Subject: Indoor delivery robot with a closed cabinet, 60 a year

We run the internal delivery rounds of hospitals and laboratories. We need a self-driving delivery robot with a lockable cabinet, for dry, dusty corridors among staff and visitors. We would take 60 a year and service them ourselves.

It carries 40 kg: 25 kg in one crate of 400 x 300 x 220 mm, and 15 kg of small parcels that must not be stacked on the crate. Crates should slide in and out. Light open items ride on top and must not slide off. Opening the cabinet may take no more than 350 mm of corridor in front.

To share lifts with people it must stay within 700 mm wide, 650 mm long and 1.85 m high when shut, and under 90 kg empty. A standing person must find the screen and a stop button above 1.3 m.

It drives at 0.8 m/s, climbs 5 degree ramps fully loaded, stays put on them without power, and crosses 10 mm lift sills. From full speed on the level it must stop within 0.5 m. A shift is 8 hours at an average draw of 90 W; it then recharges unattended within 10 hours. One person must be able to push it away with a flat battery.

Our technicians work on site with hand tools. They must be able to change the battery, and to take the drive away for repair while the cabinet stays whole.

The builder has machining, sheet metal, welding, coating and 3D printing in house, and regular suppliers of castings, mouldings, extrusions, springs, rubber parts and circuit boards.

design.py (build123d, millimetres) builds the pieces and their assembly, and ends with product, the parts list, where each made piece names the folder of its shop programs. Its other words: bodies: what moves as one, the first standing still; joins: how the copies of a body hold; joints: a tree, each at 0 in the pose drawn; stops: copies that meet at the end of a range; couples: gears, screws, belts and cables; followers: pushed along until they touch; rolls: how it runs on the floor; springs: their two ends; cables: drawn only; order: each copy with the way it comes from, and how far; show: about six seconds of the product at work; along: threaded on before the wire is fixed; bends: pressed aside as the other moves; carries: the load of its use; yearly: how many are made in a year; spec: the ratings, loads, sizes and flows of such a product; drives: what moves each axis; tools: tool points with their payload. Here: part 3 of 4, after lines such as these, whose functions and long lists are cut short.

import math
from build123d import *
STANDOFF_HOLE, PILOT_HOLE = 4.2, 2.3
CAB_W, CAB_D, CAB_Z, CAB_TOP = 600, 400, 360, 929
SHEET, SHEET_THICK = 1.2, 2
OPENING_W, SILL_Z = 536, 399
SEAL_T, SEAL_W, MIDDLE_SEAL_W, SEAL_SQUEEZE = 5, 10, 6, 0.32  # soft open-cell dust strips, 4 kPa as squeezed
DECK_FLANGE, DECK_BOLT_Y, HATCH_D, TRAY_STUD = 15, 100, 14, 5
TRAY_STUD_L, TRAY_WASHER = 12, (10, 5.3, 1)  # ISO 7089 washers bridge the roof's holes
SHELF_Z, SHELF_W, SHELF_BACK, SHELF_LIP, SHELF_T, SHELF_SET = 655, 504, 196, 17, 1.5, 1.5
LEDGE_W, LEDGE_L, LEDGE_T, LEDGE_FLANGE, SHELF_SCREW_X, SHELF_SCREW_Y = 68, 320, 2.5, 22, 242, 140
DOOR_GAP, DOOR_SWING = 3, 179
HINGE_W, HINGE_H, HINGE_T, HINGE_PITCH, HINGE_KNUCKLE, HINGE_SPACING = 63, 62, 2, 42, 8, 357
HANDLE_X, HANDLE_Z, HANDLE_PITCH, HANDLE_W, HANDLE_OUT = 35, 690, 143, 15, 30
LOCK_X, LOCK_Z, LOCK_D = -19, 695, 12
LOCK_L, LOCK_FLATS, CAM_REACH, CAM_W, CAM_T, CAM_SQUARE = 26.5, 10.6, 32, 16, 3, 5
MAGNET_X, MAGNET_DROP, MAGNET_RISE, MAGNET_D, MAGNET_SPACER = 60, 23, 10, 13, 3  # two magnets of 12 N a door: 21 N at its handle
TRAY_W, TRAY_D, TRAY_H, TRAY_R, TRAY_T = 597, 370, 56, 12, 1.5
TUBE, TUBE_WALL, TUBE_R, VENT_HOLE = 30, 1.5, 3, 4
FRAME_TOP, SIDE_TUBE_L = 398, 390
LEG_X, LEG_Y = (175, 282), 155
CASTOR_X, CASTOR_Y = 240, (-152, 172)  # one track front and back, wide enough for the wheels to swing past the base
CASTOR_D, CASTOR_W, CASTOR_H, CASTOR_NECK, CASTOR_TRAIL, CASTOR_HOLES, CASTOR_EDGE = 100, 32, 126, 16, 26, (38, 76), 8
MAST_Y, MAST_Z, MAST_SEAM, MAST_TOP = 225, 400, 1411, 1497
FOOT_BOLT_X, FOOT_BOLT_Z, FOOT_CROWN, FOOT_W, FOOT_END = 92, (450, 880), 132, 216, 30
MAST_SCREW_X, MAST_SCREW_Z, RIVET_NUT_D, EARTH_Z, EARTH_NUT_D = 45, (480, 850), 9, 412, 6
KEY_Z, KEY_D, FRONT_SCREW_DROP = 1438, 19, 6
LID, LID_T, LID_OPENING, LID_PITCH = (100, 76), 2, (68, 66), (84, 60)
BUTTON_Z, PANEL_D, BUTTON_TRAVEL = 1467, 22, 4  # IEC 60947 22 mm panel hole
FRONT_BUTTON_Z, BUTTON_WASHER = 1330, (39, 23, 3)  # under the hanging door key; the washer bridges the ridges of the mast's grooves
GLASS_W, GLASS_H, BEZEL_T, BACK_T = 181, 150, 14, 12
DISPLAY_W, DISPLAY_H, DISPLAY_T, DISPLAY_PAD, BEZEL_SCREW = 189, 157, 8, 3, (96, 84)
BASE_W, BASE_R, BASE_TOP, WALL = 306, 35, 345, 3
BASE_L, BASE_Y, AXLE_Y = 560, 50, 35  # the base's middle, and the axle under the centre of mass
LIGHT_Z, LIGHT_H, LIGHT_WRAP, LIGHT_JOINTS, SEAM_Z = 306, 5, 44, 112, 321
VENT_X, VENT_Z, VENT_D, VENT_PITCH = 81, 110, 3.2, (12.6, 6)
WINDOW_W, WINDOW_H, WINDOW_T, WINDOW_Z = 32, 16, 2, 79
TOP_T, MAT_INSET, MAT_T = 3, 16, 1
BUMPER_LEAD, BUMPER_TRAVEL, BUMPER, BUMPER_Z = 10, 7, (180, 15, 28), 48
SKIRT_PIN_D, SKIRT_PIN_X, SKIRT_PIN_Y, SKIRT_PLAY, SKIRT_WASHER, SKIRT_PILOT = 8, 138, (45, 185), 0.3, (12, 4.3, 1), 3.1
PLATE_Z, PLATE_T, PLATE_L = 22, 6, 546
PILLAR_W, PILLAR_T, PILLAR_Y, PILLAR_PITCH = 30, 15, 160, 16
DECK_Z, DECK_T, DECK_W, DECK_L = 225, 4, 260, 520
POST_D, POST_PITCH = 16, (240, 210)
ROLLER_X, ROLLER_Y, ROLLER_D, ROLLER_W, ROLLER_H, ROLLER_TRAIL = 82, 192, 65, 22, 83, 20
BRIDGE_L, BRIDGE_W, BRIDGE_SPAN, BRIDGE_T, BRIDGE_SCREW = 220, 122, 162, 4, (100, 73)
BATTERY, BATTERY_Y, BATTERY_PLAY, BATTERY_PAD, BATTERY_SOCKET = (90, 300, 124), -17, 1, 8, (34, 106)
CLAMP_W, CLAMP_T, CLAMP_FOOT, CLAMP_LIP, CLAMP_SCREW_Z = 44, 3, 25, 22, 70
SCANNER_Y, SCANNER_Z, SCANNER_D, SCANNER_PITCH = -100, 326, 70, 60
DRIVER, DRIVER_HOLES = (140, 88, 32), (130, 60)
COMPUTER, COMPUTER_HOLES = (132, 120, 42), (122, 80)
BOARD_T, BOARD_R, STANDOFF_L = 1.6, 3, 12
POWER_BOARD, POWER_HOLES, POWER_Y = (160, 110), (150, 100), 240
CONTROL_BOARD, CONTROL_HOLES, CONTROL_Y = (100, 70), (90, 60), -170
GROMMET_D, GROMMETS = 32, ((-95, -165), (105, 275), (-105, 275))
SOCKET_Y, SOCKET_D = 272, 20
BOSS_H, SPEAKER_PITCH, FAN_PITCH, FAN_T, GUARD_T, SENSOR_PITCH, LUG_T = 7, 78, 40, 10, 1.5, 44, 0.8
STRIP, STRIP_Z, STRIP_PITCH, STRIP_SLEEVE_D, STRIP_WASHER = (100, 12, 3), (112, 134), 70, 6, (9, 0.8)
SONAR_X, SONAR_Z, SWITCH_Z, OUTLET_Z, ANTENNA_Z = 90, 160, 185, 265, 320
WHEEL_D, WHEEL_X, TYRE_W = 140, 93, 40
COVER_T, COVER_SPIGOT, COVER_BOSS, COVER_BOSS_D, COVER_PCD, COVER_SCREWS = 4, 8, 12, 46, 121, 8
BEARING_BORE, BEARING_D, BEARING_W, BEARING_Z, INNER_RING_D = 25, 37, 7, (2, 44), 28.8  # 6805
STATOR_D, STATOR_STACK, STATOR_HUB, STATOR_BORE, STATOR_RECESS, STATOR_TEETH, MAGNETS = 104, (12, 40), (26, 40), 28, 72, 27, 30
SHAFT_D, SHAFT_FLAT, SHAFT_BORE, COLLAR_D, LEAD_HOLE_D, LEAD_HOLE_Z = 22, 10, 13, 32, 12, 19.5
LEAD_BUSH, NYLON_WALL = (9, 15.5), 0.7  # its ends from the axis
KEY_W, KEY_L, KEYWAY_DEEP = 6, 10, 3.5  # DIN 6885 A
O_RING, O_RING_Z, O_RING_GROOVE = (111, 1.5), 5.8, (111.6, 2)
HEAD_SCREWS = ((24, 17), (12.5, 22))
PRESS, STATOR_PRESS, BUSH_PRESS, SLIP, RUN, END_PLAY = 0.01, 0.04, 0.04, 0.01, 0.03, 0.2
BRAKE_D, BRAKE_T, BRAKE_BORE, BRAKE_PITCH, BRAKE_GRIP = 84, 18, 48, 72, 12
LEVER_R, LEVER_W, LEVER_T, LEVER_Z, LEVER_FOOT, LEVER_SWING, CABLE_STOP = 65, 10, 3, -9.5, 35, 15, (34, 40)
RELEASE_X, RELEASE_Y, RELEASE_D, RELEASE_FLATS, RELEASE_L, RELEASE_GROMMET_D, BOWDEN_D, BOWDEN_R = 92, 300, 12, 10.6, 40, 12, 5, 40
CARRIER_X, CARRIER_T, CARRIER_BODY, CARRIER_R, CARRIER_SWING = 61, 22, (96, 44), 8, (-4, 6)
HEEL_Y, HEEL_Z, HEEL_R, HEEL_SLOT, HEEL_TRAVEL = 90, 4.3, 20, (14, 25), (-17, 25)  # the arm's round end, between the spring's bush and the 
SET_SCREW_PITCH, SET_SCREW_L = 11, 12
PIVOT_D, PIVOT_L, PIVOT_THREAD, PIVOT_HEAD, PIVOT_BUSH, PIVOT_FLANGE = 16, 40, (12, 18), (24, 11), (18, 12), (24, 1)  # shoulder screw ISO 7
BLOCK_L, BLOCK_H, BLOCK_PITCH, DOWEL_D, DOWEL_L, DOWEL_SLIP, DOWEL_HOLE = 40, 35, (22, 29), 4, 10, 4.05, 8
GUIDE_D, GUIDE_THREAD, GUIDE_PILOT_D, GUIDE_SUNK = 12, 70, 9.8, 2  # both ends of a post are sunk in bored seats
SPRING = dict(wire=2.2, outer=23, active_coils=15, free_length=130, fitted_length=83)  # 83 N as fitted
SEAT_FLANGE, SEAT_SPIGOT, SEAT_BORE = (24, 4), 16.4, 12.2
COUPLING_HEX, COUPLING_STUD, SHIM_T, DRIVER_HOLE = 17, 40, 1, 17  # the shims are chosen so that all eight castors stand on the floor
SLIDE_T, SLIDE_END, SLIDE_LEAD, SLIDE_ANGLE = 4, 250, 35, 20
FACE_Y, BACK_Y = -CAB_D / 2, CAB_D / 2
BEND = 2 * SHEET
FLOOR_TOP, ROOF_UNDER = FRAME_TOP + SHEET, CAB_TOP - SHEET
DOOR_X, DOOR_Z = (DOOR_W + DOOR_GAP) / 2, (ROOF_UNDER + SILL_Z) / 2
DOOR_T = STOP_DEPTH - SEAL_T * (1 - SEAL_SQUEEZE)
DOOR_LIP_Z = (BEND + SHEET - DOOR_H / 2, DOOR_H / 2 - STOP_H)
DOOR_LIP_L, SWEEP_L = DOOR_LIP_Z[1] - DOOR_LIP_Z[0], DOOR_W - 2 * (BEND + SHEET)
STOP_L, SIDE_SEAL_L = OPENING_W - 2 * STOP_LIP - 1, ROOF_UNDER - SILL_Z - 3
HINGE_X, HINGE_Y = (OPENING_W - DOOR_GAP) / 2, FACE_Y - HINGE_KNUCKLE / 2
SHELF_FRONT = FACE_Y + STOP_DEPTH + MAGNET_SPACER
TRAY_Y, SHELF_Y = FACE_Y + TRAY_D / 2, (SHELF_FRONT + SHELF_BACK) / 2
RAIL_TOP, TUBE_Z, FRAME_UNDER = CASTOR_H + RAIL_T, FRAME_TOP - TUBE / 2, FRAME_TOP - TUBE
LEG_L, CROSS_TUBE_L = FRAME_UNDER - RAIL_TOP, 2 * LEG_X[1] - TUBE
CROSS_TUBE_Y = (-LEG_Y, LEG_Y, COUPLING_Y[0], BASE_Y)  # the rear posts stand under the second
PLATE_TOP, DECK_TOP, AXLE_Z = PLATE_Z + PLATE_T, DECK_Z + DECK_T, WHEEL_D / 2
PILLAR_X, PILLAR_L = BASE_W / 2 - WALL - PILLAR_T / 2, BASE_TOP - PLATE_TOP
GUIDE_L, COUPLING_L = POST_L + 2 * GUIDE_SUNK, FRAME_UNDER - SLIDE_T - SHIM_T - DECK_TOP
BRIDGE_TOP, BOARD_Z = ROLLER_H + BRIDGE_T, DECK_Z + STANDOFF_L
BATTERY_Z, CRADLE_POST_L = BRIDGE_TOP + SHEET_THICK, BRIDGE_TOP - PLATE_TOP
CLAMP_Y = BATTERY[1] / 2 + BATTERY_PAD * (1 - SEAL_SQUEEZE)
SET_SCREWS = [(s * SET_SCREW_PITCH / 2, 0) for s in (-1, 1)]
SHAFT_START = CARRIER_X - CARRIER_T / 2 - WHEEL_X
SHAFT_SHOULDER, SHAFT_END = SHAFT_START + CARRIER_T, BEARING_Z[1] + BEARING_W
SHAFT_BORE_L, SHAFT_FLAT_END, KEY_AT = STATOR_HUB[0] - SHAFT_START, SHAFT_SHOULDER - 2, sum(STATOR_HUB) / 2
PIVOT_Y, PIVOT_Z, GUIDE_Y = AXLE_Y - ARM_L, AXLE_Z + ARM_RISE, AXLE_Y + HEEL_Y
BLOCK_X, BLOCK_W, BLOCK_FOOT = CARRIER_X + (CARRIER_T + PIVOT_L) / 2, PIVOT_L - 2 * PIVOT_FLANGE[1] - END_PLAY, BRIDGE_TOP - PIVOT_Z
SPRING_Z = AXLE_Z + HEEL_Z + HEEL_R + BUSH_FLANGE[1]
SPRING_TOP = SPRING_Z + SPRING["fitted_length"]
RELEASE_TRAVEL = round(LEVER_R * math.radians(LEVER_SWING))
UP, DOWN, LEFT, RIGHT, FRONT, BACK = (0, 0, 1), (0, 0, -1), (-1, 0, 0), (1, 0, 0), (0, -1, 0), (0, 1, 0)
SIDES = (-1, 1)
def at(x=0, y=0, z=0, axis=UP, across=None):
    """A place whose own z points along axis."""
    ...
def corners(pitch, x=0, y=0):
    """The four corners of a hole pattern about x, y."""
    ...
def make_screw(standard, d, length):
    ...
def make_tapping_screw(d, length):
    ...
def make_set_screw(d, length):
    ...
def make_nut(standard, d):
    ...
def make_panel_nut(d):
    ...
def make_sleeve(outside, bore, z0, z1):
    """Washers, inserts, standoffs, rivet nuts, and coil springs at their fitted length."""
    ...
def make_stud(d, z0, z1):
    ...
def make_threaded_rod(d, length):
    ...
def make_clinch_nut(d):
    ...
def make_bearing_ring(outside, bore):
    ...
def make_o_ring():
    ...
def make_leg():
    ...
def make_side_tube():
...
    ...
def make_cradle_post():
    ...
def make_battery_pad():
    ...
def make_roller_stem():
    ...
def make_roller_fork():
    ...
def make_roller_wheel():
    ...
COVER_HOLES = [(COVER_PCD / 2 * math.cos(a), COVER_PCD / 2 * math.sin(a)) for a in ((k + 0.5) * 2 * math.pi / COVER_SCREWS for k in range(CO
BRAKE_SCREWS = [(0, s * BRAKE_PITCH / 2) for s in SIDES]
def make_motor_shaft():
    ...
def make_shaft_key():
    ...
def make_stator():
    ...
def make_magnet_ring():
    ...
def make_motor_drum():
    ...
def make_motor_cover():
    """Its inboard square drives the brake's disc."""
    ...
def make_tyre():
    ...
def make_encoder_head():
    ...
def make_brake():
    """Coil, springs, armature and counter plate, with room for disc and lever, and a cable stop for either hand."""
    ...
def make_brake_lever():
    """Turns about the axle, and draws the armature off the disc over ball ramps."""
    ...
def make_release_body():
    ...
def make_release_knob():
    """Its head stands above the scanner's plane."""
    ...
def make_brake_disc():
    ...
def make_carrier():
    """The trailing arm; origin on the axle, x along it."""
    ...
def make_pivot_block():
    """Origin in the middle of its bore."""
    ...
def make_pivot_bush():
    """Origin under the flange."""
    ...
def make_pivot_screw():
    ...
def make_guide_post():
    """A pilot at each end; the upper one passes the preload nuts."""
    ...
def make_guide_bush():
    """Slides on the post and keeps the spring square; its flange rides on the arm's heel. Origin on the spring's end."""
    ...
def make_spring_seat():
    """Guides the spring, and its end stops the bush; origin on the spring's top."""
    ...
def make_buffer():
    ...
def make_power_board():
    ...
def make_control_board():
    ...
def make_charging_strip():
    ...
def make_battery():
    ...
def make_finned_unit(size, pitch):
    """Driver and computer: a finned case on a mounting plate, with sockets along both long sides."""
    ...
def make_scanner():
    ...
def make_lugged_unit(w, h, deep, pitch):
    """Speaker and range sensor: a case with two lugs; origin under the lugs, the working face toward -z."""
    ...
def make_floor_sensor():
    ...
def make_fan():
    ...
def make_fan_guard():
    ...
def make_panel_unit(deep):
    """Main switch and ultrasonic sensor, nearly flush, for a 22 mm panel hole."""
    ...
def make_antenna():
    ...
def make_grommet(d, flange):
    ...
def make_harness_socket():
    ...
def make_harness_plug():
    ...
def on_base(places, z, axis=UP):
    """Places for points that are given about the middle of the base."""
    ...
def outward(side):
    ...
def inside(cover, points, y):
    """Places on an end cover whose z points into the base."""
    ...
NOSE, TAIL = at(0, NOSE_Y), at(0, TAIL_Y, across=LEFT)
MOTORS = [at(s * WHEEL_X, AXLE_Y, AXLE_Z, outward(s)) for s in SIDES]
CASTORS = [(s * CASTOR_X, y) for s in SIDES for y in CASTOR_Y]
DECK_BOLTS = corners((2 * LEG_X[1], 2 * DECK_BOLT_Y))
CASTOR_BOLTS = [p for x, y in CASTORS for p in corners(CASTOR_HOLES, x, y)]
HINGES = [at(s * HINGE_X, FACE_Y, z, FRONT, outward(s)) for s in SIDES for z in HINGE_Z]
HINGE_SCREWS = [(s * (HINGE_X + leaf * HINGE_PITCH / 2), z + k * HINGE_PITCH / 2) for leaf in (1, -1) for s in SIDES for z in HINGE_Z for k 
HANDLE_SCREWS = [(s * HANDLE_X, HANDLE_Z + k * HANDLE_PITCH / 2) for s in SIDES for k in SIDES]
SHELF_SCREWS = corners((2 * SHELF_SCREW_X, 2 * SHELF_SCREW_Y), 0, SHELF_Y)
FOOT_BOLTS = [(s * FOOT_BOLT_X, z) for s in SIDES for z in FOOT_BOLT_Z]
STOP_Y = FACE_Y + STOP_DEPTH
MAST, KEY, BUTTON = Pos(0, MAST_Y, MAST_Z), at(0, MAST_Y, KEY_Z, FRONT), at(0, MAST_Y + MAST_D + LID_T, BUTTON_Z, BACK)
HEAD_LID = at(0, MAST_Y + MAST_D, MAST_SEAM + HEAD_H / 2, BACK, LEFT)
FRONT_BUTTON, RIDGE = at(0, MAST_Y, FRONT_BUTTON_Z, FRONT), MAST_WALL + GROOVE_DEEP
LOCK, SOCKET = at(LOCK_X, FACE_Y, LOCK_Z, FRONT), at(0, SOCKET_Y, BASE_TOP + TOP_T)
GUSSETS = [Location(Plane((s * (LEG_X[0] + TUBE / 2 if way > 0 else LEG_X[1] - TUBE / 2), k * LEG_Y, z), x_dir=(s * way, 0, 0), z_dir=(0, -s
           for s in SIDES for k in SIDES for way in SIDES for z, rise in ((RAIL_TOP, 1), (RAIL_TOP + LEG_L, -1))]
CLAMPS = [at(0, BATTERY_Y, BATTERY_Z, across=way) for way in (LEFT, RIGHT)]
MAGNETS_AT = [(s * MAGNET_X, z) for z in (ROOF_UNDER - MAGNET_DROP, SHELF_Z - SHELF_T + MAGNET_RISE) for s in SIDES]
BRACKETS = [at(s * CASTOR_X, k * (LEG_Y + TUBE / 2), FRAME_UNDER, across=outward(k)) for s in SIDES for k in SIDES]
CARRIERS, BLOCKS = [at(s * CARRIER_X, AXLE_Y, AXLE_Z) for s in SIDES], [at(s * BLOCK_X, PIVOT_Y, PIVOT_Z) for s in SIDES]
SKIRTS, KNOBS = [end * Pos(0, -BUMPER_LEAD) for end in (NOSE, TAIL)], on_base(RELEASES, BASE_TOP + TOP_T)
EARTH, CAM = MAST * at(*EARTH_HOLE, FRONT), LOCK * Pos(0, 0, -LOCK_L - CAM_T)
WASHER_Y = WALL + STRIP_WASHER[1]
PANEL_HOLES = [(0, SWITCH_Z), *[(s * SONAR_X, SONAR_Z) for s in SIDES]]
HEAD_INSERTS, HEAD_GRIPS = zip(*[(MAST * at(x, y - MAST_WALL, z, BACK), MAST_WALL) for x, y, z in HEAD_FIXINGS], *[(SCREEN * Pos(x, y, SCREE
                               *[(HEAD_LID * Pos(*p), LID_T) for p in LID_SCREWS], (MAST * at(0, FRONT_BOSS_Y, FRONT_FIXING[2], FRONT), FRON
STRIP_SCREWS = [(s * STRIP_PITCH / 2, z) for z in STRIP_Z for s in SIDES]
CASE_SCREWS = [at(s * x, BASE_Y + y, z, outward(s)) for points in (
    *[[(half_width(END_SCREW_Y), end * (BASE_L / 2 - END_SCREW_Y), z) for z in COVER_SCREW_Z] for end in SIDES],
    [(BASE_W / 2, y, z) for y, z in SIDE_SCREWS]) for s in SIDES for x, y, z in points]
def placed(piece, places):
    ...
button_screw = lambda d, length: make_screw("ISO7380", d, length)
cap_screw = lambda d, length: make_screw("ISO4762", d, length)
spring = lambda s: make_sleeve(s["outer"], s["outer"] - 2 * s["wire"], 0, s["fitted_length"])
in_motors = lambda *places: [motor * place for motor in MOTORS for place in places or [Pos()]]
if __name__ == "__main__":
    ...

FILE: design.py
    bearings = in_motors(*[Pos(0, 0, z) for z in BEARING_Z])
    assembly = Compound(children=[
        # base: chassis
        Pos(0, BASE_Y, PLATE_Z) * make_bottom_plate(),  # Bottom plate-1
        *placed(make_pillar(), on_base(corners((2 * PILLAR_X, 2 * PILLAR_Y)), PLATE_TOP)),  # Pillar
        *placed(button_screw(5, 16), on_base(PILLAR_SCREWS, PLATE_Z, DOWN)),  # Pillar screw
        *placed(make_deck_post(), on_base(POSTS, PLATE_TOP)),  # Deck post
        *placed(make_guide_post(), on_base(GUIDES, PLATE_TOP - GUIDE_SUNK)),  # Guide post
        *placed(button_screw(6, 20), on_base(POSTS + GUIDES, PLATE_Z, DOWN) + on_base(GUIDES, DECK_TOP)),  # Post screw
        *placed(make_castor_bridge(), on_base([(0, s * ROLLER_Y) for s in SIDES], PLATE_TOP)),  # Castor bridge
        *placed(cap_screw(5, 10), on_base(BRIDGE_SCREWS, PLATE_TOP + BRIDGE_T)),  # Bridge screw
        *placed(make_roller_stem(), on_base(ROLLERS, 0)),  # Base castor stem
        *placed(make_roller_fork(), on_base(ROLLERS, 0)),  # Base castor fork
        *placed(make_roller_wheel(), [at(x, BASE_Y + y - ROLLER_TRAIL, ROLLER_D / 2, RIGHT) for x, y in ROLLERS]),  # Base castor wheel
        *placed(make_nut("ISO7040", 10), on_base(ROLLERS, BRIDGE_TOP)),  # Stem nut
        Pos(0, BASE_Y, DECK_Z) * make_middle_deck(),  # Middle deck-1
        # base: hub motors
        *placed(make_motor_shaft(), MOTORS),  # Motor shaft
        *placed(make_shaft_key(), in_motors(Pos(STATOR_BORE / 2 - KEYWAY_DEEP, 0, KEY_AT))),  # Shaft key
        *placed(make_sleeve(LEAD_HOLE_D - 0.1, LEAD_HOLE_D - 2 * NYLON_WALL, *LEAD_BUSH), in_motors(at(0, 0, LEAD_HOLE_Z, RIGHT))),  # Lead bush
        *placed(make_sleeve(SHAFT_BORE - 0.1, SHAFT_BORE - 2 * NYLON_WALL, SHAFT_START, SHAFT_START + 8), MOTORS),  # Shaft bush
        *placed(make_stator(), MOTORS),  # Stator
        *placed(make_encoder_head(), MOTORS),  # Encoder head
        *placed(cap_screw(3, 8), in_motors(*[at(x, y, STATOR_HUB[0] - 3, DOWN) for x, y in HEAD_SCREWS])),  # Encoder screw
        *placed(make_bearing_ring(INNER_RING_D, BEARING_BORE), bearings),  # Bearing inner ring
        *placed(make_bearing_ring(BEARING_D, INNER_RING_D + 0.1), bearings),  # Bearing outer ring
        *placed(make_motor_drum(), MOTORS),  # Motor drum
        *placed(make_magnet_ring(), MOTORS),  # Magnet ring
        *placed(make_tyre(), in_motors(Pos(0, 0, COVER_T + TYRE_W / 2))),  # Tyre
        *placed(make_motor_cover(), MOTORS),  # Motor cover
        *placed(make_sleeve(COVER_BOSS_D + 10, COVER_BOSS_D, COVER_SPIGOT, COVER_BOSS), MOTORS),  # Encoder ring
        *placed(make_o_ring(), in_motors(Pos(0, 0, O_RING_Z))),  # Cover seal
        *placed(button_screw(3, 12), in_motors(*[at(x, y, 0, DOWN) for x, y in COVER_HOLES])),  # Motor screw
        *placed(make_brake(), MOTORS),  # Brake
        *placed(make_brake_disc(), MOTORS),  # Brake disc
        *placed(make_brake_lever(), MOTORS),  # Brake lever
        *placed(cap_screw(4, 20), in_motors(*[Pos(x, y, SHAFT_SHOULDER + BRAKE_GRIP) for x, y in BRAKE_SCREWS])),  # Brake screw
        # base: suspension
        *placed(make_carrier(), CARRIERS),  # Carrier
        *placed(make_pivot_block(), BLOCKS),  # Pivot block
        *placed(make_pivot_bush(), [pivot * at(s * BLOCK_W / 2, 0, 0, outward(s)) for pivot in BLOCKS for s in SIDES]),  # Pivot bush
        *placed(make_pivot_screw(), [pivot * at(s * PIVOT_L / 2, 0, 0, outward(s)) for s, pivot in zip(SIDES, BLOCKS)]),  # Pivot screw
        *placed(make_stud(DOWEL_D + PRESS, 0, DOWEL_L), [pivot * Pos(x, y, BLOCK_FOOT - BRIDGE_T) for pivot in BLOCKS for x, y in BLOCK_DOWELS]),  # Block dowel
        *placed(cap_screw(5, 40), [pivot * Pos(x, y, BLOCK_FOOT + BLOCK_H) for pivot in BLOCKS for x, y in BLOCK_SCREWS]),  # Block screw
        *placed(make_guide_bush(), on_base(GUIDES, SPRING_Z, DOWN)),  # Guide bush
        *placed(make_set_screw(6, SET_SCREW_L), [carrier * Pos(x, y, SHAFT_FLAT + SET_SCREW_L) for carrier in CARRIERS for x, y in SET_SCREWS]),  # Set screw
        *placed(make_buffer(), on_base(GUIDES, PLATE_TOP)),  # Buffer
        *placed(spring(SPRING), on_base(GUIDES, SPRING_Z)),  # Wheel spring
        *placed(make_spring_seat(), on_base(GUIDES, SPRING_TOP)),  # Spring seat
        *placed(make_nut("ISO4035", 12), on_base(GUIDES, SPRING_TOP + SEAT_FLANGE[1]) + on_base(GUIDES, SPRING_TOP + SEAT_FLANGE[1] + 6)),  # Preload nut
        # base: electrics
        *placed(make_cradle_post(), on_base(CRADLE_POSTS, PLATE_TOP)),  # Cradle post
        Pos(0, BATTERY_Y, BRIDGE_TOP) * make_battery_cradle(),  # Battery cradle-1
        CLAMPS[0] * make_front_clamp(),  # Front clamp-1
        CLAMPS[1] * make_battery_clamp(),  # Battery clamp-1
        *placed(make_battery_pad(), [clamp * at(0, CLAMP_Y, BATTERY[2] / 2, FRONT) for clamp in CLAMPS]),  # Battery pad
        Pos(0, BATTERY_Y, BATTERY_Z) * make_battery(),  # Battery-1
        *placed(button_screw(4, 12), on_base(CRADLE_POSTS, PLATE_Z, DOWN) + on_base(CRADLE_POSTS, BATTERY_Z + CLAMP_T) + on_base(EAR_SCREWS, BATTERY_Z)),  # Cradle screw
        *placed(button_screw(5, 10), [at(x, WEB_Y - CLAMP_T, CLAMP_SCREW_Z, FRONT) for x, _, _ in WEB_TAPS]),  # Clamp screw
        Pos(0, BASE_Y + ROLLER_Y, BRIDGE_TOP) * make_finned_unit(DRIVER, DRIVER_HOLES),  # Motor driver-1
        Pos(0, BASE_Y, DECK_TOP) * make_finned_unit(COMPUTER, COMPUTER_HOLES),  # Computer-1
        *placed(cap_screw(4, 6), on_base(corners(DRIVER_HOLES, 0, ROLLER_Y), BRIDGE_TOP + 2) + on_base(corners(COMPUTER_HOLES), DECK_TOP + 2)),  # Unit screw

        *placed(make_sleeve(STANDOFF_HOLE, 3, 0, STANDOFF_L), on_base(STANDOFFS, DECK_Z)),  # Standoff
        Pos(0, POWER_Y, BOARD_Z) * make_power_board(),  # Power board-1
        Pos(0, CONTROL_Y, BOARD_Z) * make_control_board(),  # Control board-1
        *placed(cap_screw(3, 8), on_base(STANDOFFS, BOARD_Z + BOARD_T)),  # Board screw
        *placed(make_grommet(GROMMET_D, GROMMET_D + 3), [at(x, y, DECK_Z) for x, y in GROMMETS]),  # Grommet
        *placed(make_grommet(RELEASE_GROMMET_D, RELEASE_GROMMET_D + 1), on_base(RELEASES, DECK_Z)),  # Release grommet
        *placed(make_seat_post(), on_base(SEAT_FEET, DECK_TOP)),  # Seat post
        Pos(0, SCANNER_Y, SCANNER_Z - TOP_T) * make_scanner_seat(),  # Scanner seat-1
        *placed(button_screw(4, 10), on_base(SEAT_FEET, DECK_Z, DOWN) + on_base(SEAT_FEET, SCANNER_Z)),  # Seat screw
        Pos(0, SCANNER_Y, SCANNER_Z) * make_scanner(),  # Scanner-1
        *placed(cap_screw(3, 8), [at(x, y, SCANNER_Z - TOP_T, DOWN) for x, y in corners((SCANNER_PITCH, SCANNER_PITCH), 0, SCANNER_Y)]),  # Scanner screw
        *placed(make_bumper(), [at(0, BASE_Y + s * (ROLLER_Y + BRIDGE_W / 2), BUMPER_Z, way) for s, way in zip(SIDES, (FRONT, BACK))]),  # Bumper switch
        # base: covers and what they carry
        *placed(make_skirt(), SKIRTS),  # Skirt
        *placed(make_sleeve(*SKIRT_WASHER[:2], 0, SKIRT_WASHER[2]), [end * Pos(x, y, PLATE_TOP) for end in SKIRTS for x, y in SKIRT_PINS]),  # Skirt washer
        *placed(make_tapping_screw(3.9, 9.5), [end * Pos(x, y, PLATE_TOP + SKIRT_WASHER[2]) for end in SKIRTS for x, y in SKIRT_PINS]),  # Skirt screw
        NOSE * make_nose(),  # Nose-1
        TAIL * make_tail(),  # Tail-1
        *placed(make_side_cover(), [at(s * (BASE_W - WALL) / 2, BASE_Y, 0, RIGHT, BACK) for s in SIDES]),  # Side cover
        *placed(button_screw(4, 10), CASE_SCREWS),  # Cover screw
        NOSE * Pos(0, 0, LIGHT_Z) * make_led_tape(),  # LED tape-1
        NOSE * Pos(0, 0, LIGHT_Z) * make_light_strip(),  # Light strip-1
        *placed(make_window(), [end * at(0, 0, WINDOW_Z, BACK) for end in (NOSE, TAIL)]),  # Window
        *placed(make_lugged_unit(34, 16, 14, SENSOR_PITCH), [end * at(0, WALL + BOSS_H, WINDOW_Z, BACK) for end in (NOSE, TAIL)]),  # Range sensor
        NOSE * at(-VENT_X, WALL + BOSS_H, VENT_Z, BACK) * make_lugged_unit(69, 31, 18, SPEAKER_PITCH),  # Speaker-1
        *placed(make_tapping_screw(2.9, 9.5), inside(NOSE, SENSOR_BOSSES + SPEAKER_BOSSES, WALL + BOSS_H + 2) + inside(TAIL, SENSOR_BOSSES, WALL + BOSS_H + 2)),  # Lug screw
        NOSE * at(VENT_X, WALL + BOSS_H, VENT_Z, BACK) * make_fan(),  # Fan-1
        NOSE * at(VENT_X, WALL + BOSS_H + FAN_T, VENT_Z, BACK) * make_fan_guard(),  # Fan guard-1
        *placed(make_tapping_screw(2.9, 19), inside(NOSE, FAN_BOSSES, WALL + BOSS_H + FAN_T + GUARD_T)),  # Fan screw
        TAIL * at(0, 0, SWITCH_Z, FRONT) * make_panel_unit(32),  # Main switch-1
        *placed(make_panel_unit(22), [TAIL * at(x, 0, z, FRONT) for x, z in PANEL_HOLES[1:]]),  # Ultrasonic sensor
        *placed(make_panel_nut(PANEL_D), inside(TAIL, PANEL_HOLES, WALL) + [BUTTON * at(0, 0, -LID_T, DOWN), FRONT_BUTTON * at(0, 0, -RIDGE - BUTTON_WASHER[2], DOWN)]),  # Panel nut
        *placed(make_charging_strip(), [TAIL * at(0, 0, z, FRONT) for z in STRIP_Z]),  # Charging strip
        *placed(make_screw("ISO10642", 3, 12), [TAIL * at(x, -STRIP[2], z, FRONT) for x, z in STRIP_SCREWS]),  # Strip screw
        # strip, sleeve, washer, lug and nut clamp metal on metal: the wall only lies between them
        *placed(make_sleeve(STRIP_SLEEVE_D, 3.2, 0, WALL), inside(TAIL, STRIP_SCREWS, 0)),  # Strip sleeve
        *placed(make_sleeve(STRIP_WASHER[0], 3.2, 0, STRIP_WASHER[1]), inside(TAIL, STRIP_SCREWS, WALL)),  # Strip washer
        *placed(make_nut("ISO4032", 3), inside(TAIL, STRIP_SCREWS[0::2], WASHER_Y + LUG_T) + inside(TAIL, STRIP_SCREWS[1::2], WASHER_Y)),  # Strip nut
        *placed(make_sleeve(6.5, 3.2, 0, LUG_T), inside(TAIL, STRIP_SCREWS[0::2], WASHER_Y)),  # Strip lug
        TAIL * at(0, WALL, ANTENNA_Z, BACK) * make_antenna(),  # Antenna-1
        Pos(0, BASE_Y, BASE_TOP) * make_top_plate(),  # Top plate-1
        *placed(button_screw(5, 12), on_base(PILLAR_SCREWS, BASE_TOP + TOP_T)),  # Top screw
        Pos(0, BASE_Y, BASE_TOP + TOP_T) * make_top_mat(),  # Top mat-1
        SOCKET * make_harness_socket(),  # Harness socket-1
        SOCKET * at(0, 0, -TOP_T, DOWN) * make_panel_nut(SOCKET_D),  # Socket nut-1
        SOCKET * make_harness_plug(),  # Harness plug-1
        *placed(make_release_body(), KNOBS),  # Release body
        *placed(make_release_knob(), KNOBS),  # Release knob
        *placed(make_panel_nut(RELEASE_D), [knob * at(0, 0, -TOP_T, DOWN) for knob in KNOBS]),  # Release nut
        # coupling
        *placed(make_threaded_rod(6, COUPLING_STUD), on_base(POSTS, DECK_Z + (DECK_T + SHIM_T + COUPLING_STUD) / 2)),  # Coupling stud
        *placed(make_sleeve(POST_D, 6.4, 0, SHIM_T), on_base(POSTS, DECK_TOP)),  # Coupling shim
        *placed(make_coupling_post(), on_base(POSTS, DECK_TOP + SHIM_T)),  # Coupling post
        *placed(cap_screw(6, 20), on_base(POSTS, FRAME_UNDER + TUBE_WALL)),  # Coupling screw
        # leg frame
        Pos(-CASTOR_X, 0, RAIL_TOP) * make_left_rail(),  # Left rail-1
        Pos(CASTOR_X, 0, RAIL_TOP) * make_right_rail(),  # Right rail-1
        *placed(make_leg(), [at(s * x, k * LEG_Y, RAIL_TOP + LEG_L / 2, across=outward(-k)) for s in SIDES for k in SIDES for x in LEG_X]),  # Leg
        *placed(make_side_tube(), [at(s * LEG_X[1], 0, TUBE_Z, BACK, UP) for s in SIDES]),  # Side tube
        *placed(make_cross_tube(), [at(0, y, TUBE_Z, RIGHT, BACK) for y in CROSS_TUBE_Y]),  # Cross tube
        *placed(make_gusset(), GUSSETS),  # Gusset
        *placed(make_slide_rail(), [at(s * POST_PITCH[0] / 2, 0, FRAME_UNDER - SLIDE_T) for s in SIDES]),  # Slide rail
        *placed(make_sensor_bracket(), BRACKETS),  # Sensor bracket
        *placed(make_floor_sensor(), [bracket * SENSOR_SEAT for bracket in BRACKETS]),  # Floor sensor
        *placed(cap_screw(3, 6), [bracket * SENSOR_SEAT * Pos(x, y, 4) for bracket in BRACKETS for x, y in SENSOR_SCREWS]),  # Sensor screw
        *placed(make_castor_plate(), [at(x, y) for x, y in CASTORS]),  # Castor plate
        *placed(make_castor_fork(), [at(x, y) for x, y in CASTORS]),  # Castor fork
        *placed(make_castor_hub(), [at(x, y - CASTOR_TRAIL, CASTOR_D / 2, RIGHT) for x, y in CASTORS]),  # Castor hub
        *placed(make_castor_tyre(), [at(x, y - CASTOR_TRAIL, CASTOR_D / 2, RIGHT) for x, y in CASTORS]),  # Castor tyre
        *placed(button_screw(6, 16), [at(x, y, RAIL_TOP) for x, y in CASTOR_BOLTS]),  # Castor screw
        *placed(make_nut("ISO7040", 6), [at(x, y, CASTOR_H - 2.5, DOWN) for x, y in CASTOR_BOLTS]),  # Castor nut
        # cabinet
        Pos(0, 0, CAB_Z) * make_cabinet_shell(),  # Cabinet shell-1
        Pos(0, FACE_Y, CAB_Z) * make_front_frame(),  # Front frame-1
        *placed(make_cabinet_deck(), [at(0, 0, FRAME_TOP), at(0, 0, CAB_TOP, DOWN, LEFT)]),  # Cabinet deck
        at(0, STOP_Y, ROOF_UNDER, DOWN, LEFT) * make_door_stop(),  # Door stop-1
        *placed(make_stiffener(), [at(0, BACK_Y - SHEET, z, FRONT) for z in FOOT_BOLT_Z]),  # Stiffener
        *placed(make_shelf_ledge(), [at(s * (CAB_W / 2 - SHEET), SHELF_Y, SHELF_Z - SHELF_T, across=outward(s)) for s in SIDES]),  # Shelf ledge
        *placed(make_clinch_nut(4), [at(x, y, SHELF_Z - SHELF_T - LEDGE_T, DOWN) for x, y in SHELF_SCREWS]),  # Ledge nut
        Pos(0, SHELF_Y, SHELF_Z - SHELF_T) * make_shelf(),  # Shelf-1
        *placed(button_screw(4, 6), [at(x, y, SHELF_Z) for x, y in SHELF_SCREWS]),  # Shelf screw
        *placed(button_screw(6, 12), [at(x, y, FLOOR_TOP) for x, y in DECK_BOLTS]),  # Floor screw
        *placed(make_hatch_plug(), on_base(POSTS, FLOOR_TOP)),  # Hatch plug
        at(0, STOP_Y, ROOF_UNDER - BEND - SEAL_W / 2, FRONT) * make_seal(STOP_L),  # Cross seal-1
        *placed(make_seal(SIDE_SEAL_L), [at(s * (OPENING_W - SEAL_W - 3) / 2, STOP_Y, DOOR_Z, FRONT, UP) for s in SIDES]),  # Side seal
        *placed(make_door_magnet(), [at(x, STOP_Y, z, FRONT) for x, z in MAGNETS_AT]),  # Door magnet
        *placed(button_screw(4, 8), [at(x, STOP_Y + SHEET, z, BACK) for x, z in MAGNETS_AT[:2]]),  # Magnet screw
        *placed(make_sleeve(8, 4.2, 0, MAGNET_SPACER), [at(x, STOP_Y, z, BACK) for x, z in MAGNETS_AT[2:]]),  # Magnet spacer
        *placed(button_screw(4, 12), [at(x, SHELF_FRONT + SHELF_T, z, BACK) for x, z in MAGNETS_AT[2:]]),  # Spacer screw
        # tray
        Pos(0, TRAY_Y, CAB_TOP) * make_tray_floor(),  # Tray floor-1
        *placed(make_tray_rim(), [at(0, TRAY_Y, CAB_TOP, across=way) for way in (RIGHT, LEFT)]),  # Tray rim
        *placed(make_stud(TRAY_STUD, 0, TRAY_STUD_L), [at(x, y, CAB_TOP + TRAY_T, DOWN) for x, y in DECK_BOLTS]),  # Tray stud
        *placed(make_sleeve(*TRAY_WASHER[:2], 0, TRAY_WASHER[2]), [at(x, y, ROOF_UNDER, DOWN) for x, y in DECK_BOLTS]),  # Tray washer
        *placed(make_nut("ISO7040", TRAY_STUD), [at(x, y, ROOF_UNDER - TRAY_WASHER[2], DOWN) for x, y in DECK_BOLTS]),  # Tray nut
        # doors
        Pos(-DOOR_X, FACE_Y, DOOR_Z) * make_left_door(),  # Left door-1
        Pos(DOOR_X, FACE_Y, DOOR_Z) * make_right_door(),  # Right door-1
        at(-MIDDLE_SEAL_W / 2, STOP_Y, DOOR_Z + sum(DOOR_LIP_Z) / 2, FRONT, UP) * make_seal(DOOR_LIP_L, MIDDLE_SEAL_W),  # Middle seal-1
        *placed(make_door_sweep(), [at(s * DOOR_X, FACE_Y + DOOR_T / 2, SILL_Z) for s in SIDES]),  # Door sweep
        *placed(make_frame_leaf(), HINGES),  # Hinge frame leaf
        *placed(make_door_leaf(), HINGES),  # Hinge door leaf
        *placed(make_clinch_nut(4), [at(x, FACE_Y + SHEET, z, BACK) for x, z in HINGE_SCREWS]),  # Hinge nut
        *placed(button_screw(4, 6), [at(x, FACE_Y - HINGE_T, z, FRONT) for x, z in HINGE_SCREWS]),  # Hinge screw
        *placed(make_handle(), [at(s * HANDLE_X, FACE_Y, HANDLE_Z, FRONT) for s in SIDES]),  # Handle
        *placed(make_clinch_nut(5), [at(x, FACE_Y + SHEET, z, BACK) for x, z in HANDLE_SCREWS]),  # Handle nut
        *placed(button_screw(5, 8), [at(x, FACE_Y - 2.5, z, FRONT) for x, z in HANDLE_SCREWS]),  # Handle screw
        LOCK * make_lock_body(),  # Lock body-1
        LOCK * make_lock_plug(),  # Lock plug-1
        CAM * make_lock_cam(),  # Lock cam-1
        CAM * at(axis=DOWN) * make_sleeve(7, 3.2, 0, 0.5),  # Cam washer-1
        CAM * at(0, 0, -0.5, DOWN) * button_screw(3, 8),  # Cam screw-1
        LOCK * at(0, 0, -SHEET, DOWN) * make_panel_nut(LOCK_D),  # Lock nut-1
        # mast and screen
        Pos(0, BACK_Y, FOOT_BOLT_Z[0]) * make_mast_foot(),  # Mast foot-1
        *placed(cap_screw(8, 16), [at(x, BACK_Y + SHEET_THICK, z, BACK) for x, z in FOOT_BOLTS]),  # Foot bolt
        *placed(make_nut("ISO7040", 8), [at(x, BACK_Y - SHEET - SHEET_THICK, z, FRONT) for x, z in FOOT_BOLTS]),  # Foot nut
        MAST * make_mast(),  # Mast-1
        *placed(make_sleeve(RIVET_NUT_D, 6, -12, 0), [MAST * at(*p, FRONT) for p in RIVET_NUTS] + [at(x, y, FRAME_TOP) for x, y in DECK_BOLTS]),  # Rivet nut
        EARTH * Pos(0, 0, LUG_T) * button_screw(4, 12),  # Earth screw-1
        EARTH * make_sleeve(EARTH_NUT_D, 4, -10, 0),  # Earth nut-1
        EARTH * make_sleeve(8, 4.3, 0, LUG_T),  # Earth lug-1
        *placed(button_screw(6, 16), [MAST * at(x, -SHEET_THICK, z, FRONT) for x, _, z in RIVET_NUTS]),  # Mast screw
        Pos(0, MAST_Y, MAST_SEAM) * make_mast_head(),  # Mast head-1
        HEAD_LID * make_head_lid(),  # Head lid-1
        *placed(make_sleeve(5, 4, -6, 0), HEAD_INSERTS),  # Head insert
        *placed(button_screw(4, 8), [insert * Pos(0, 0, grip) for insert, grip in zip(HEAD_INSERTS, HEAD_GRIPS)]),  # Head screw
        KEY * make_key_switch(),  # Key switch-1
        KEY * make_switch_key(),  # Switch key-1
        KEY * at(0, 0, -4, DOWN) * make_panel_nut(KEY_D),  # Key switch nut-1
        at(0, MAST_Y - KEY_EYE, KEY_Z - RING_D / 2 - 1.2, FRONT) * make_key_ring(),  # Key ring-1
        at(0, MAST_Y - KEY_EYE, KEY_Z - RING_D - 2.4) * make_door_key(),  # Door key-1
        *placed(make_stop_switch(), [BUTTON, FRONT_BUTTON]),  # Stop switch
        *placed(make_stop_button(), [BUTTON, FRONT_BUTTON]),  # Stop button
        FRONT_BUTTON * at(0, 0, -RIDGE, DOWN) * make_sleeve(*BUTTON_WASHER[:2], 0, BUTTON_WASHER[2]),  # Stop washer-1
        SCREEN * Pos(0, 0, -BEZEL_T) * make_screen_back(),  # Screen back-1
        SCREEN * make_display(),  # Display-1
        SCREEN * Pos(0, 0, -WALL - DISPLAY_T - DISPLAY_PAD) * make_display_pad(),  # Display pad-1
        SCREEN * make_bezel(),  # Bezel-1
        *placed(make_sleeve(4, 3, -5, 0), [SCREEN * at(x, y, -BEZEL_T, DOWN) for x, y in BEZEL_SCREWS]),  # Bezel insert
        *placed(cap_screw(3, 8), [SCREEN * at(x, y, -BEZEL_T - 4, DOWN) for x, y in BEZEL_SCREWS]),  # Bezel screw
    ])


# ---------------------------------------------------------------- product

GREY, WHITE, STEEL = "#b4b4b7 paint", "#e9e9ec paint", "stainless steel"
DC01, S235, ALU, ALU_SHEET, POM = "steel DC01", "mild steel S235", "aluminium 6061-T6", "aluminium 5052-H32", "acetal (POM)"
PITCH = {3: 0.5, 4: 0.7, 5: 0.8, 6: 1, 8: 1.25, 10: 1.5, 12: 1.75}


def made(name, material, finish, **more):
    return {name: {"folder": name.lower().replace(" ", "_"), "material": material, "finish": finish, **more}}


def unit(name, bought, material, finish, grams, **more):
    return {name: {"bought": bought, "material": material, "finish": finish, "grams": grams, **more}}


def thread(male, d, z0, z1, pitch=None, x=0, y=0):
    return {"male": male, "d": d, "pitch": pitch or PITCH[d], "from": [x, y, z0], "to": [x, y, z1]}


def panel_nut(name, d):
    return unit(name, f"panel nut M{d}x1", "brass", "chrome", round(d / 8, 1), threads=[thread(False, d, 0, 3, 1)])


def n(name, *numbers):
    """Copies by number."""
    return [f"{name}-{k}" for k in numbers]


def run(name, last, first=1):
    return n(name, *range(first, last + 1))


# Screws and nuts with no lock nut or jam nut are fitted with medium thread locker; the tapping screws hold by their own friction.
STANDARD = {"Pillar screw": "ISO7380 M5x16", "Post screw": "ISO7380 M6x20", "Bridge screw": "ISO4762 M5x10", "Stem nut": "ISO7040 M10", "Brake screw": "ISO4762 M4x20",
            "Encoder screw": "ISO4762 M3x8", "Bearing inner ring": "BEARING 6805", "Bearing outer ring": "BEARING 6805", "Cover seal": "ORING 111x1.5", "Motor screw": "ISO7380 M3x12",
            "Set screw": f"ISO4026 M6x{SET_SCREW_L}", "Preload nut": "ISO4035 M12", "Cradle screw": "ISO7380 M4x12", "Clamp screw": "ISO7380 M5x10", "Unit screw": "ISO4762 M4x6",
            "Standoff": f"STANDOFF M3x{STANDOFF_L}", "Board screw": "ISO4762 M3x8", "Seat screw": "ISO7380 M4x10", "Scanner screw": "ISO4762 M3x8", "Cover screw": "ISO7380 M4x10",
            "Lug screw": "TAPPING 2.9x9.5", "Fan screw": "TAPPING 2.9x19", "Strip screw": "ISO10642 M3x12", "Strip nut": "ISO4032 M3", "Top screw": "ISO7380 M5x12",
            "Coupling stud": f"ROD M6x{COUPLING_STUD}", "Coupling screw": "ISO4762 M6x20", "Sensor screw": "ISO4762 M3x6", "Castor screw": "ISO7380 M6x16", "Castor nut": "ISO7040 M6",
            "Ledge nut": "CLINCH M4", "Shelf screw": "ISO7380 M4x6", "Floor screw": "ISO7380 M6x12", "Earth screw": "ISO7380 M4x12", "Magnet screw": "ISO7380 M4x8", "Spacer screw": "ISO7380 M4x12",
            "Tray stud": f"STUD M5x{TRAY_STUD_L}", "Tray washer": "ISO7089 M5", "Tray nut": "ISO7040 M5", "Hinge nut": "CLINCH M4", "Hinge screw": "ISO7380 M4x6", "Handle nut": "CLINCH M5", "Handle screw": "ISO7380 M5x8",
            "Foot bolt": "ISO4762 M8x16", "Foot nut": "ISO7040 M8", "Mast screw": "ISO7380 M6x16", "Head insert": "INSERT M4x6", "Head screw": "ISO7380 M4x8",
            "Block dowel": f"ISO2338 {DOWEL_D}x{DOWEL_L}", "Block screw": "ISO4762 M5x40", "Skirt screw": "TAPPING 3.9x9.5",
            "Cam washer": "ISO7089 M3", "Cam screw": "ISO7380 M3x8", "Bezel insert": "INSERT M3x5", "Bezel screw": "ISO4762 M3x8"}
CASTOR, ROLLER = "swivel plate castor 100 x 32, 80 kg, double ball race", "swivel stem castor 65 x 22, M10, 50 kg, double ball race"
MOTOR = "frameless outer-rotor brushless motor 114 x 28, 27 slots, 30 poles of N35SH, 24 V 100 W, 4.5 N m, 0.8 N m/A, with thermistor"
BRAKE = "spring-applied brake 84 x 18, 5 N m, released by 24 V 10 W and held by 12 V, with hand release lever and its microswitch"
RELEASE = f"twist-lock pull knob M12, stroke {RELEASE_TRAVEL}, with Bowden cable"
HINGE, CAM_LOCK = "stainless surface hinge 63 x 62", "cam lock 12 mm with two flats, quarter turn with detents"
KEY_SWITCH, STOP_SWITCH = "key switch 19 mm with two flats, 24 V 2 A, two latched positions, with key", "emergency stop button 22 mm, latching, 2 NC, 24 V 3 A"

PIECES = {
    **{name: {"bought": size, **({"finish": STEEL} if size.startswith(("ISO7380", "ISO10642")) else {})} for name, size in STANDARD.items()},
    **made("Bottom plate", ALU, "aluminium"), **made("Cradle post", ALU, "aluminium"),
    **made("Middle deck", ALU_SHEET, "aluminium"), **made("Scanner seat", ALU_SHEET, "aluminium"),
    **made("Pillar", ALU, "aluminium"), **made("Deck post", ALU, "aluminium"), **made("Coupling post", ALU, "aluminium"), **made("Seat post", ALU, "aluminium"),
    **made("Castor bridge", S235, "zinc steel"), **made("Battery cradle", DC01, "zinc steel"), **made("Battery clamp", S235, "zinc steel"), **made("Front clamp", S235, "zinc steel"),
    **made("Battery pad", "foam", "black foam"), **made("Door sweep", "felt", "black felt"), **made("Head lid", ALU_SHEET, "#c6c6c9 paint"),
    **made("Motor shaft", "steel C45", "blackened steel"), **made("Motor drum", ALU, "aluminium"), **made("Motor cover", ALU, "aluminium"), **made("Tyre", "rubber NR", "black rubber"),
    **made("Carrier", ALU, "aluminium"), **made("Pivot block", ALU, "aluminium"),
    **made("Guide post", "stainless steel 303", STEEL, threads=[thread(True, GUIDE_D, GUIDE_L - GUIDE_SUNK - 1, GUIDE_L - GUIDE_THREAD)]),
    **made("Guide bush", POM, "white plastic"), **made("Spring seat", POM, "white plastic"), **made("Buffer", "rubber NR", "black rubber"),
    **made("Wheel spring", "spring steel", "blackened steel"),
    **made("Skirt", "ABS", "#a5a5a8 plastic"), **{k: v for name in ("Nose", "Tail", "Side cover") for k, v in made(name, "ABS", "#e9e9ec plastic").items()},
    **made("Light strip", "acrylic", "#bfe6f5 plastic"), **made("Window", "acrylic", "#101012 plastic"), **made("Top plate", ALU_SHEET, "#1c1c1e paint"), **made("Top mat", "rubber EPDM", "#3a3a3c rubber"),
    **made("Charging strip", "brass C260", "nickel"), **made("Power board", "FR4", "green"), **made("Control board", "FR4", "green"),
    **{k: v for name in ("Left rail", "Right rail", "Leg", "Side tube", "Cross tube", "Gusset", "Slide rail", "Sensor bracket") for k, v in made(name, S235, GREY).items()},
    **{k: v for name in ("Cabinet shell", "Front frame", "Cabinet deck", "Door stop", "Stiffener", "Shelf ledge", "Shelf", "Tray floor", "Tray rim", "Left door", "Right door", "Mast foot")
       for k, v in made(name, DC01, GREY).items()},
    **made("Cross seal", "foam", "black foam"), **made("Side seal", "foam", "black foam"), **made("Middle seal", "foam", "black foam"), **made("Display pad", "foam", "black foam"),
    **made("Lock cam", "structural steel S355", "zinc steel"),
    **made("Mast", "aluminium 6063-T6", "#c6c6c9 paint"), **made("Mast head", "PA12", "#c6c6c9 paint"), **made("Bezel", "PA12", WHITE), **made("Screen back", "PA12", WHITE),
    **unit("Base castor stem", ROLLER, "steel", "zinc steel", 65, threads=[thread(True, 10, ROLLER_H + 18, ROLLER_H)]),
    **unit("Base castor fork", ROLLER, "steel", "zinc steel", 105), **unit("Base castor wheel", ROLLER, "polyurethane", "dark grey plastic", 75),
    **unit("Castor plate", CASTOR, "steel", "zinc steel", 170), **unit("Castor fork", CASTOR, "steel", "zinc steel", 260),
    **unit("Castor hub", CASTOR, "PP", "#85858a plastic", 100), **unit("Castor tyre", CASTOR, "polyurethane", "#38383a plastic", 110),
    **unit("Shaft key", f"parallel key DIN 6885 A {KEY_W}x{KEY_W}x{KEY_L}", "steel", "steel", 2.5),
    **unit("Lead bush", "nylon cable bush 12 x 10.6", "PA6", "black plastic", 0.2), **unit("Shaft bush", "nylon cable bush 13 x 11.6", "PA6", "black plastic", 0.2),
    **unit("Brake", BRAKE, "steel", "zinc steel", 480), **unit("Brake disc", BRAKE, "steel", "blackened steel", 45), **unit("Brake lever", BRAKE, "steel", "zinc steel", 8),
    **unit("Release body", RELEASE, "brass", "nickel", 22, threads=[thread(True, RELEASE_D, -RELEASE_L, 0, 1)]), **unit("Release knob", RELEASE, "steel", "red plastic", 20),
    **panel_nut("Release nut", RELEASE_D), **unit("Release grommet", "rubber grommet 12 x 6 for a 4 mm panel", "rubber", "black rubber", 1),
    **unit("Pivot screw", "shoulder screw ISO 7379 16 x 40, M12", "steel", "blackened steel", 112, threads=[thread(True, PIVOT_THREAD[0], -PIVOT_L, -PIVOT_L - PIVOT_THREAD[1])]),
    **unit("Pivot bush", "flanged dry plain bearing 16 x 18 x 12", "PA6", "dark grey plastic", 1.2), **unit("Skirt washer", "washer DIN 9021 M4", "steel", "zinc steel", 0.8),
    **unit("Coupling shim", "shim washer 16 x 6.4 x 1", "steel", "steel", 1.3), **unit("Magnet spacer", "spacer 8 x 4.2 x 3", "brass", "nickel", 0.9),
    **unit("Strip sleeve", "brass spacer 6 x 3.2 x 3", "brass", "nickel", 0.5), **unit("Strip washer", "brass washer DIN 9021 M3", "brass", "nickel", 0.4),
    **unit("Strip lug", "ring terminal M3", "copper", "tin", 0.18), **unit("Earth lug", "ring terminal M4", "copper", "tin", 0.25),
    **unit("Fan guard", "wire finger guard 50", "steel", "nickel", 5), **unit("Hatch plug", "flat snap-in blanking plug 14", "PA6", "black plastic", 0.4),
    **unit("Stator", MOTOR, "steel", "copper", 1180,
           threads=[thread(False, 3, STATOR_HUB[0], STATOR_HUB[0] + 5, None, x, y) for x, y in HEAD_SCREWS]),
    **unit("Magnet ring", MOTOR, "steel", "nickel", 330),
    **unit("Encoder head", "magnetic encoder read head 5 V, 4096 counts with commutation", "PA6", "black plastic", 6),
    **unit("Encoder ring", "magnetic encoder ring 56 x 46 x 4", "steel", "blackened steel", 18),
    **unit("Battery", "LiFePO4 battery pack 25.6 V 30 Ah with protection board (BMS) and thermistor", "ABS", "#1f6fd0 plastic", 6200),
    **unit("Motor driver", "two-channel servo motor driver 24 V, 2 x 15 A, CAN, with a limit on its supply current and a brake chopper", "aluminium", "black paint", 420),
    **unit("Computer", "fanless computer 12 V 25 W with wireless and audio amplifier", "aluminium", "dark grey paint", 800),
    **unit("Scanner", "360 degree laser scanner 5 V 2 W, 30 m", "PC", "black plastic", 190, threads=[thread(False, 3, 0, 6.5, None, x, y) for x, y in corners((SCANNER_PITCH, SCANNER_PITCH))]),
    **unit("Range sensor", "time-of-flight depth sensor, 8 x 8 zones over 60 degrees, 5 V 0.5 W, RS485", "ABS", "black plastic", 8),
    **unit("Floor sensor", "time-of-flight depth sensor, 8 x 8 zones over 45 degrees, 12 V 0.5 W, RS485", "ABS", "black plastic", 7),
    **unit("Bumper switch", "self-adhesive safety edge 180 x 15 x 28 with 8k2 end resistor, trips at 2 mm, 30 V 10 mA", "rubber EPDM", "black rubber", 45),
    **unit("Ultrasonic sensor", "ultrasonic sensor M22, 12 V 0.3 W, RS485", "ABS", "black plastic", 18, threads=[thread(True, PANEL_D, -22, 0, 1)]),
    **unit("Main switch", "latching main switch M22, 30 V 25 A", "brass", "black plastic", 40, threads=[thread(True, PANEL_D, -32, 0, 1)]),
    **unit("Speaker", "boxed speaker 8 ohm 3 W", "ABS", "black plastic", 30), **unit("Fan", "fan 50 x 10, 12 V 1 W", "PBT", "black plastic", 20),
    **unit("LED tape", "blue LED tape 4 mm, 12 V 1.5 W, self-adhesive", "PC", "white plastic", 4), **unit("Antenna", "self-adhesive wireless antenna 2.4 and 5 GHz", "ABS", "black plastic", 5),
    **unit("Grommet", "rubber grommet 32 x 26 for a 4 mm panel", "rubber", "black rubber", 4),
    **unit("Harness socket", "keyed circular panel socket M20, 16 poles, 5 A", "zinc", "chrome", 25, threads=[thread(True, SOCKET_D, -16, 0, 1), thread(True, SOCKET_D, 12, 2, 1)]),
    **unit("Harness plug", "keyed circular plug M20, 16 poles, 5 A", "zinc", "chrome", 35, threads=[thread(False, SOCKET_D, 4, 12, 1)]),
    **panel_nut("Panel nut", PANEL_D), **panel_nut("Socket nut", SOCKET_D), **panel_nut("Key switch nut", KEY_D), **panel_nut("Lock nut", LOCK_D),

    **unit("Hinge frame leaf", HINGE, "stainless steel 304", STEEL, 42), **unit("Hinge door leaf", HINGE, "stainless steel 304", STEEL, 35),
    **unit("Handle", "bow pull handle, holes 143 apart", "aluminium", "aluminium", 60),
    **unit("Door magnet", "AlNiCo deep pot magnet 13 x 20, M4, 12 N", "steel", "zinc steel", 19, threads=[thread(False, 4, 0, 8)]),
    **unit("Lock body", CAM_LOCK, "zinc", "chrome", 12, threads=[thread(True, LOCK_D, 0.5 - LOCK_L, 0, 1)]),
    **unit("Lock plug", CAM_LOCK, "zinc", "blackened steel", 9, threads=[thread(False, 3, PLUG_END, -20)]),
    **unit("Rivet nut", "flush blind rivet nut M6", "steel", "zinc steel", 3, threads=[thread(False, 6, 0, -12)]),
    **unit("Earth nut", "flush knurled blind rivet nut M4", "steel", "zinc steel", 1.2, threads=[thread(False, 4, 0, -10)]),
    **unit("Key switch", KEY_SWITCH, "zinc", "chrome", 45, threads=[thread(True, KEY_D, -32, 0, 1)]), **unit("Switch key", KEY_SWITCH, "brass", "nickel", 22),
    **unit("Key ring", "split key ring 16, wire 1.4", "spring steel", "nickel", 0.6), **unit("Door key", "key of the cam lock", "brass", "blackened steel", 5),
    **unit("Stop switch", STOP_SWITCH, "PA6", "yellow plastic", 30, threads=[thread(True, PANEL_D, -34, 0, 1)]), **unit("Stop button", STOP_SWITCH, "PA6", "red plastic", 15),
    **unit("Stop washer", "washer ISO 7089 M22", "steel", "zinc steel", 18),
    **unit("Display", "8 inch USB touch display 12 V 6 W with cover glass", "glass", "#121214 plastic", 380),
}

HANDS, CORNERS = ("left", "right"), ("front left", "rear left", "front right", "rear right")
BODIES, JOINTS, JOINS, STOPS, SPRINGS, DRIVES, WHEELS = {"base": ["Bottom plate-1"]}, [], [], [], [], [], []
FOLLOWERS, COUPLES = [], []


def joint(name, kind, on, point, axis, copies, **more):
    BODIES[name] = copies
    JOINTS.append({"name": name, "type": kind, "on": on, "moves": name, "at": list(point), "axis": list(axis), **more})


def join(how, firsts, seconds):
    """Joins copies in pairs; a single second copy takes all the first ones."""
    JOINS.extend([a, b, how] for a, b in zip(firsts, seconds * len(firsts) if len(seconds) == 1 else seconds))


def put(copies, way=None, travel=40, **more):
    return {"put": copies, **({"from": list(way), "travel": travel} if way else {}), **more}


def group(name, *steps):
    return {"group": name, "steps": list(steps)}


def each_side(name, per_side, first=1, travel=30):
    """Steps that put the left copies in from the left, then the right ones from the right."""
    return [put(run(name, first + (k + 1) * per_side - 1, first + k * per_side), outward(s), travel) for k, s in enumerate(SIDES)]


WHEEL_UNITS, DOOR_UNITS = [], []
LOCK_STEPS = [put(["Lock body-1", "Lock plug-1"], FRONT), put(["Lock nut-1"], BACK), put(["Lock cam-1"], BACK), put(["Cam washer-1"], BACK), put(["Cam screw-1"], BACK)]
for k, (s, hand) in enumerate(zip(SIDES, HANDS), 1):
    one, two, four = lambda name: n(name, k), lambda name: run(name, 2 * k, 2 * k - 1), lambda name, first=1: run(name, first + 4 * k - 1, first + 4 * k - 4)
    out, inward, carrier, wheel, door = outward(s), outward(-s), f"{hand} suspension", f"{hand} wheel", f"{hand.title()} door-1"
    near, far, screws = 2 * k - 1, 2 * k, run("Motor screw", COVER_SCREWS * k, COVER_SCREWS * (k - 1) + 1)
    bush, release, lever = f"{hand} spring", f"{hand} release", f"{hand} brake lever"
    joint(carrier, "hinge", "base", (s * BLOCK_X, PIVOT_Y, PIVOT_Z), RIGHT, range=list(CARRIER_SWING),
          copies=one("Carrier") + one("Pivot screw") + two("Set screw") + one("Motor shaft") + one("Shaft key") + one("Lead bush") + one("Shaft bush") + one("Stator") + one("Encoder head")
          + two("Encoder screw") + two("Bearing inner ring") + one("Brake") + two("Brake screw"))
    joint(bush, "slide", "base", (s * CARRIER_X, GUIDE_Y, SPRING_Z), UP, one("Guide bush") + one("Wheel spring"), range=list(HEEL_TRAVEL))
    joint(release, "slide", "base", (s * RELEASE_X, RELEASE_Y, BASE_TOP), UP, one("Release knob"), range=[0, RELEASE_TRAVEL], holds_by=one("Release body") + one("Release knob"))
    joint(lever, "hinge", carrier, (s * (WHEEL_X + LEVER_Z), AXLE_Y, AXLE_Z), LEFT, one("Brake lever"), range=[0, LEVER_SWING])
    FOLLOWERS.append({"joint": bush, "between": one("Guide bush") + one("Carrier"), "toward": -1})
    COUPLES.append({"follows": lever, "drive": release, "ratio": LEVER_SWING / RELEASE_TRAVEL, "cable": True})
    joint(wheel, "hinge", carrier, (s * (WHEEL_X + COVER_T + TYRE_W / 2), AXLE_Y, AXLE_Z), RIGHT,
          one("Motor drum") + one("Magnet ring") + one("Tyre") + one("Motor cover") + one("Encoder ring") + one("Cover seal") + screws + two("Bearing outer ring") + one("Brake disc"))
    STOPS += [{"joint": carrier, "at": CARRIER_SWING[0], "between": one("Carrier") + one("Buffer")},
              {"joint": bush, "at": HEEL_TRAVEL[1], "between": one("Guide bush") + one("Spring seat")}]
    SPRINGS.append({"copy": f"Wheel spring-{k}", "from": [bush, [s * CARRIER_X, GUIDE_Y, SPRING_Z]], "to": ["base", [s * CARRIER_X, GUIDE_Y, SPRING_TOP]]})
    # 0.95 m/s; with 40 kg aboard, a 5 degree ramp takes 4.3 N m a wheel to climb and 3.5 to hold, and a 10 mm step from rest 10.8
    DRIVES.append({"joint": wheel, "by": one("Stator") + one("Magnet ring"), "rated": 4.5, "peak": 12, "speed": 780, "brake": True})
    WHEELS.append([wheel, f"Tyre-{k}"])
    join("press", one("Stator") + one("Shaft key"), one("Motor shaft"))
    join("glue", one("Lead bush") + one("Shaft bush"), one("Motor shaft"))  # potted with the leads in silicone, which seals the shaft
    join("press", two("Bearing outer ring"), one("Motor cover") + one("Motor drum"))
    join("press", two("Pivot bush") + two("Block dowel"), one("Pivot block"))
    join("glue", one("Magnet ring") + one("Tyre"), one("Motor drum"))
    join("glue", one("Encoder ring"), one("Motor cover"))
    WHEEL_UNITS += [
        group(f"{hand} stator", put(one("Motor shaft")), put(one("Shaft key") + one("Lead bush"), UP, 15), put(one("Shaft bush"), inward, 15), put(one("Stator"), out, 45), put(one("Encoder head"), inward, 70), put(two("Encoder screw"), inward, 75)),
        group(f"{hand} cover", put(one("Motor cover")), put(n("Bearing inner ring", near) + n("Bearing outer ring", near), out, 20), put(one("Encoder ring"), out, 15), put(one("Cover seal"), out, 15)),
        group(f"{hand} carrier", put(one("Carrier")), put(one("Brake") + one("Brake disc") + one("Brake lever"), out, 25), put(two("Brake screw"), out, 30)),
        group(f"{hand} pivot", put(one("Pivot block")), put(n("Pivot bush", near), LEFT, 15), put(n("Pivot bush", far), RIGHT, 15), put(two("Block dowel"), DOWN, 15)),
        group(wheel, put(one("Motor drum")), put(n("Bearing inner ring", far) + n("Bearing outer ring", far), inward, 55), put(one("Magnet ring"), inward), put(one("Tyre"), inward, 50),
              put([f"@{hand} stator"], inward, 55), put([f"@{hand} cover"], inward, 60), put(screws, inward, 20), put([f"@{hand} carrier"], inward, 45), put(two("Set screw"), UP, 25),
              put([f"@{hand} pivot"], out, 80), put(one("Pivot screw"), out, 80))]
    extras = ["Lock body-1", "Lock nut-1"] if s < 0 else ["Middle seal-1"]
    joint(f"{hand} door", "hinge", "base", (s * HINGE_X, HINGE_Y, DOOR_Z), (0, 0, s), range=[0, DOOR_SWING], holds_by=[f"Door magnet-{k}", door],  # a second magnet at the shelf holds too
          after={} if s < 0 else {"left door": 90},
          copies=[door, *two("Hinge door leaf"), *four("Hinge nut", 9), *four("Hinge screw", 9), *one("Handle"), *two("Handle nut"), *two("Handle screw"), *one("Door sweep"), *extras])
    STOPS.append({"joint": f"{hand} door", "at": 0, "between": [door, f"Door magnet-{k}"]})
    join("press", four("Hinge nut", 9) + two("Handle nut"), [door])
    join("glue", one("Door sweep"), [door])
    fittings = LOCK_STEPS if s < 0 else [put(["Middle seal-1"], LEFT, 20)]
    DOOR_UNITS.append(group(f"{hand} door", put([door]), put(four("Hinge nut", 9) + two("Handle nut"), BACK, 25), put(one("Handle"), FRONT), put(two("Handle screw"), FRONT), put(one("Door sweep"), DOWN), *fittings))
    # leg frame, MIG welded
    join("weld", four("Leg"), [f"{hand.title()} rail-1"])
    join("weld", four("Leg"), ["Cross tube-1", f"Side tube-{k}", "Cross tube-2", f"Side tube-{k}"])
    join("weld", run("Cross tube", 4), one("Side tube"))
    join("weld", run("Cross tube", 4, 2), one("Slide rail"))
    join("weld", two("Sensor bracket"), run("Cross tube", 2))
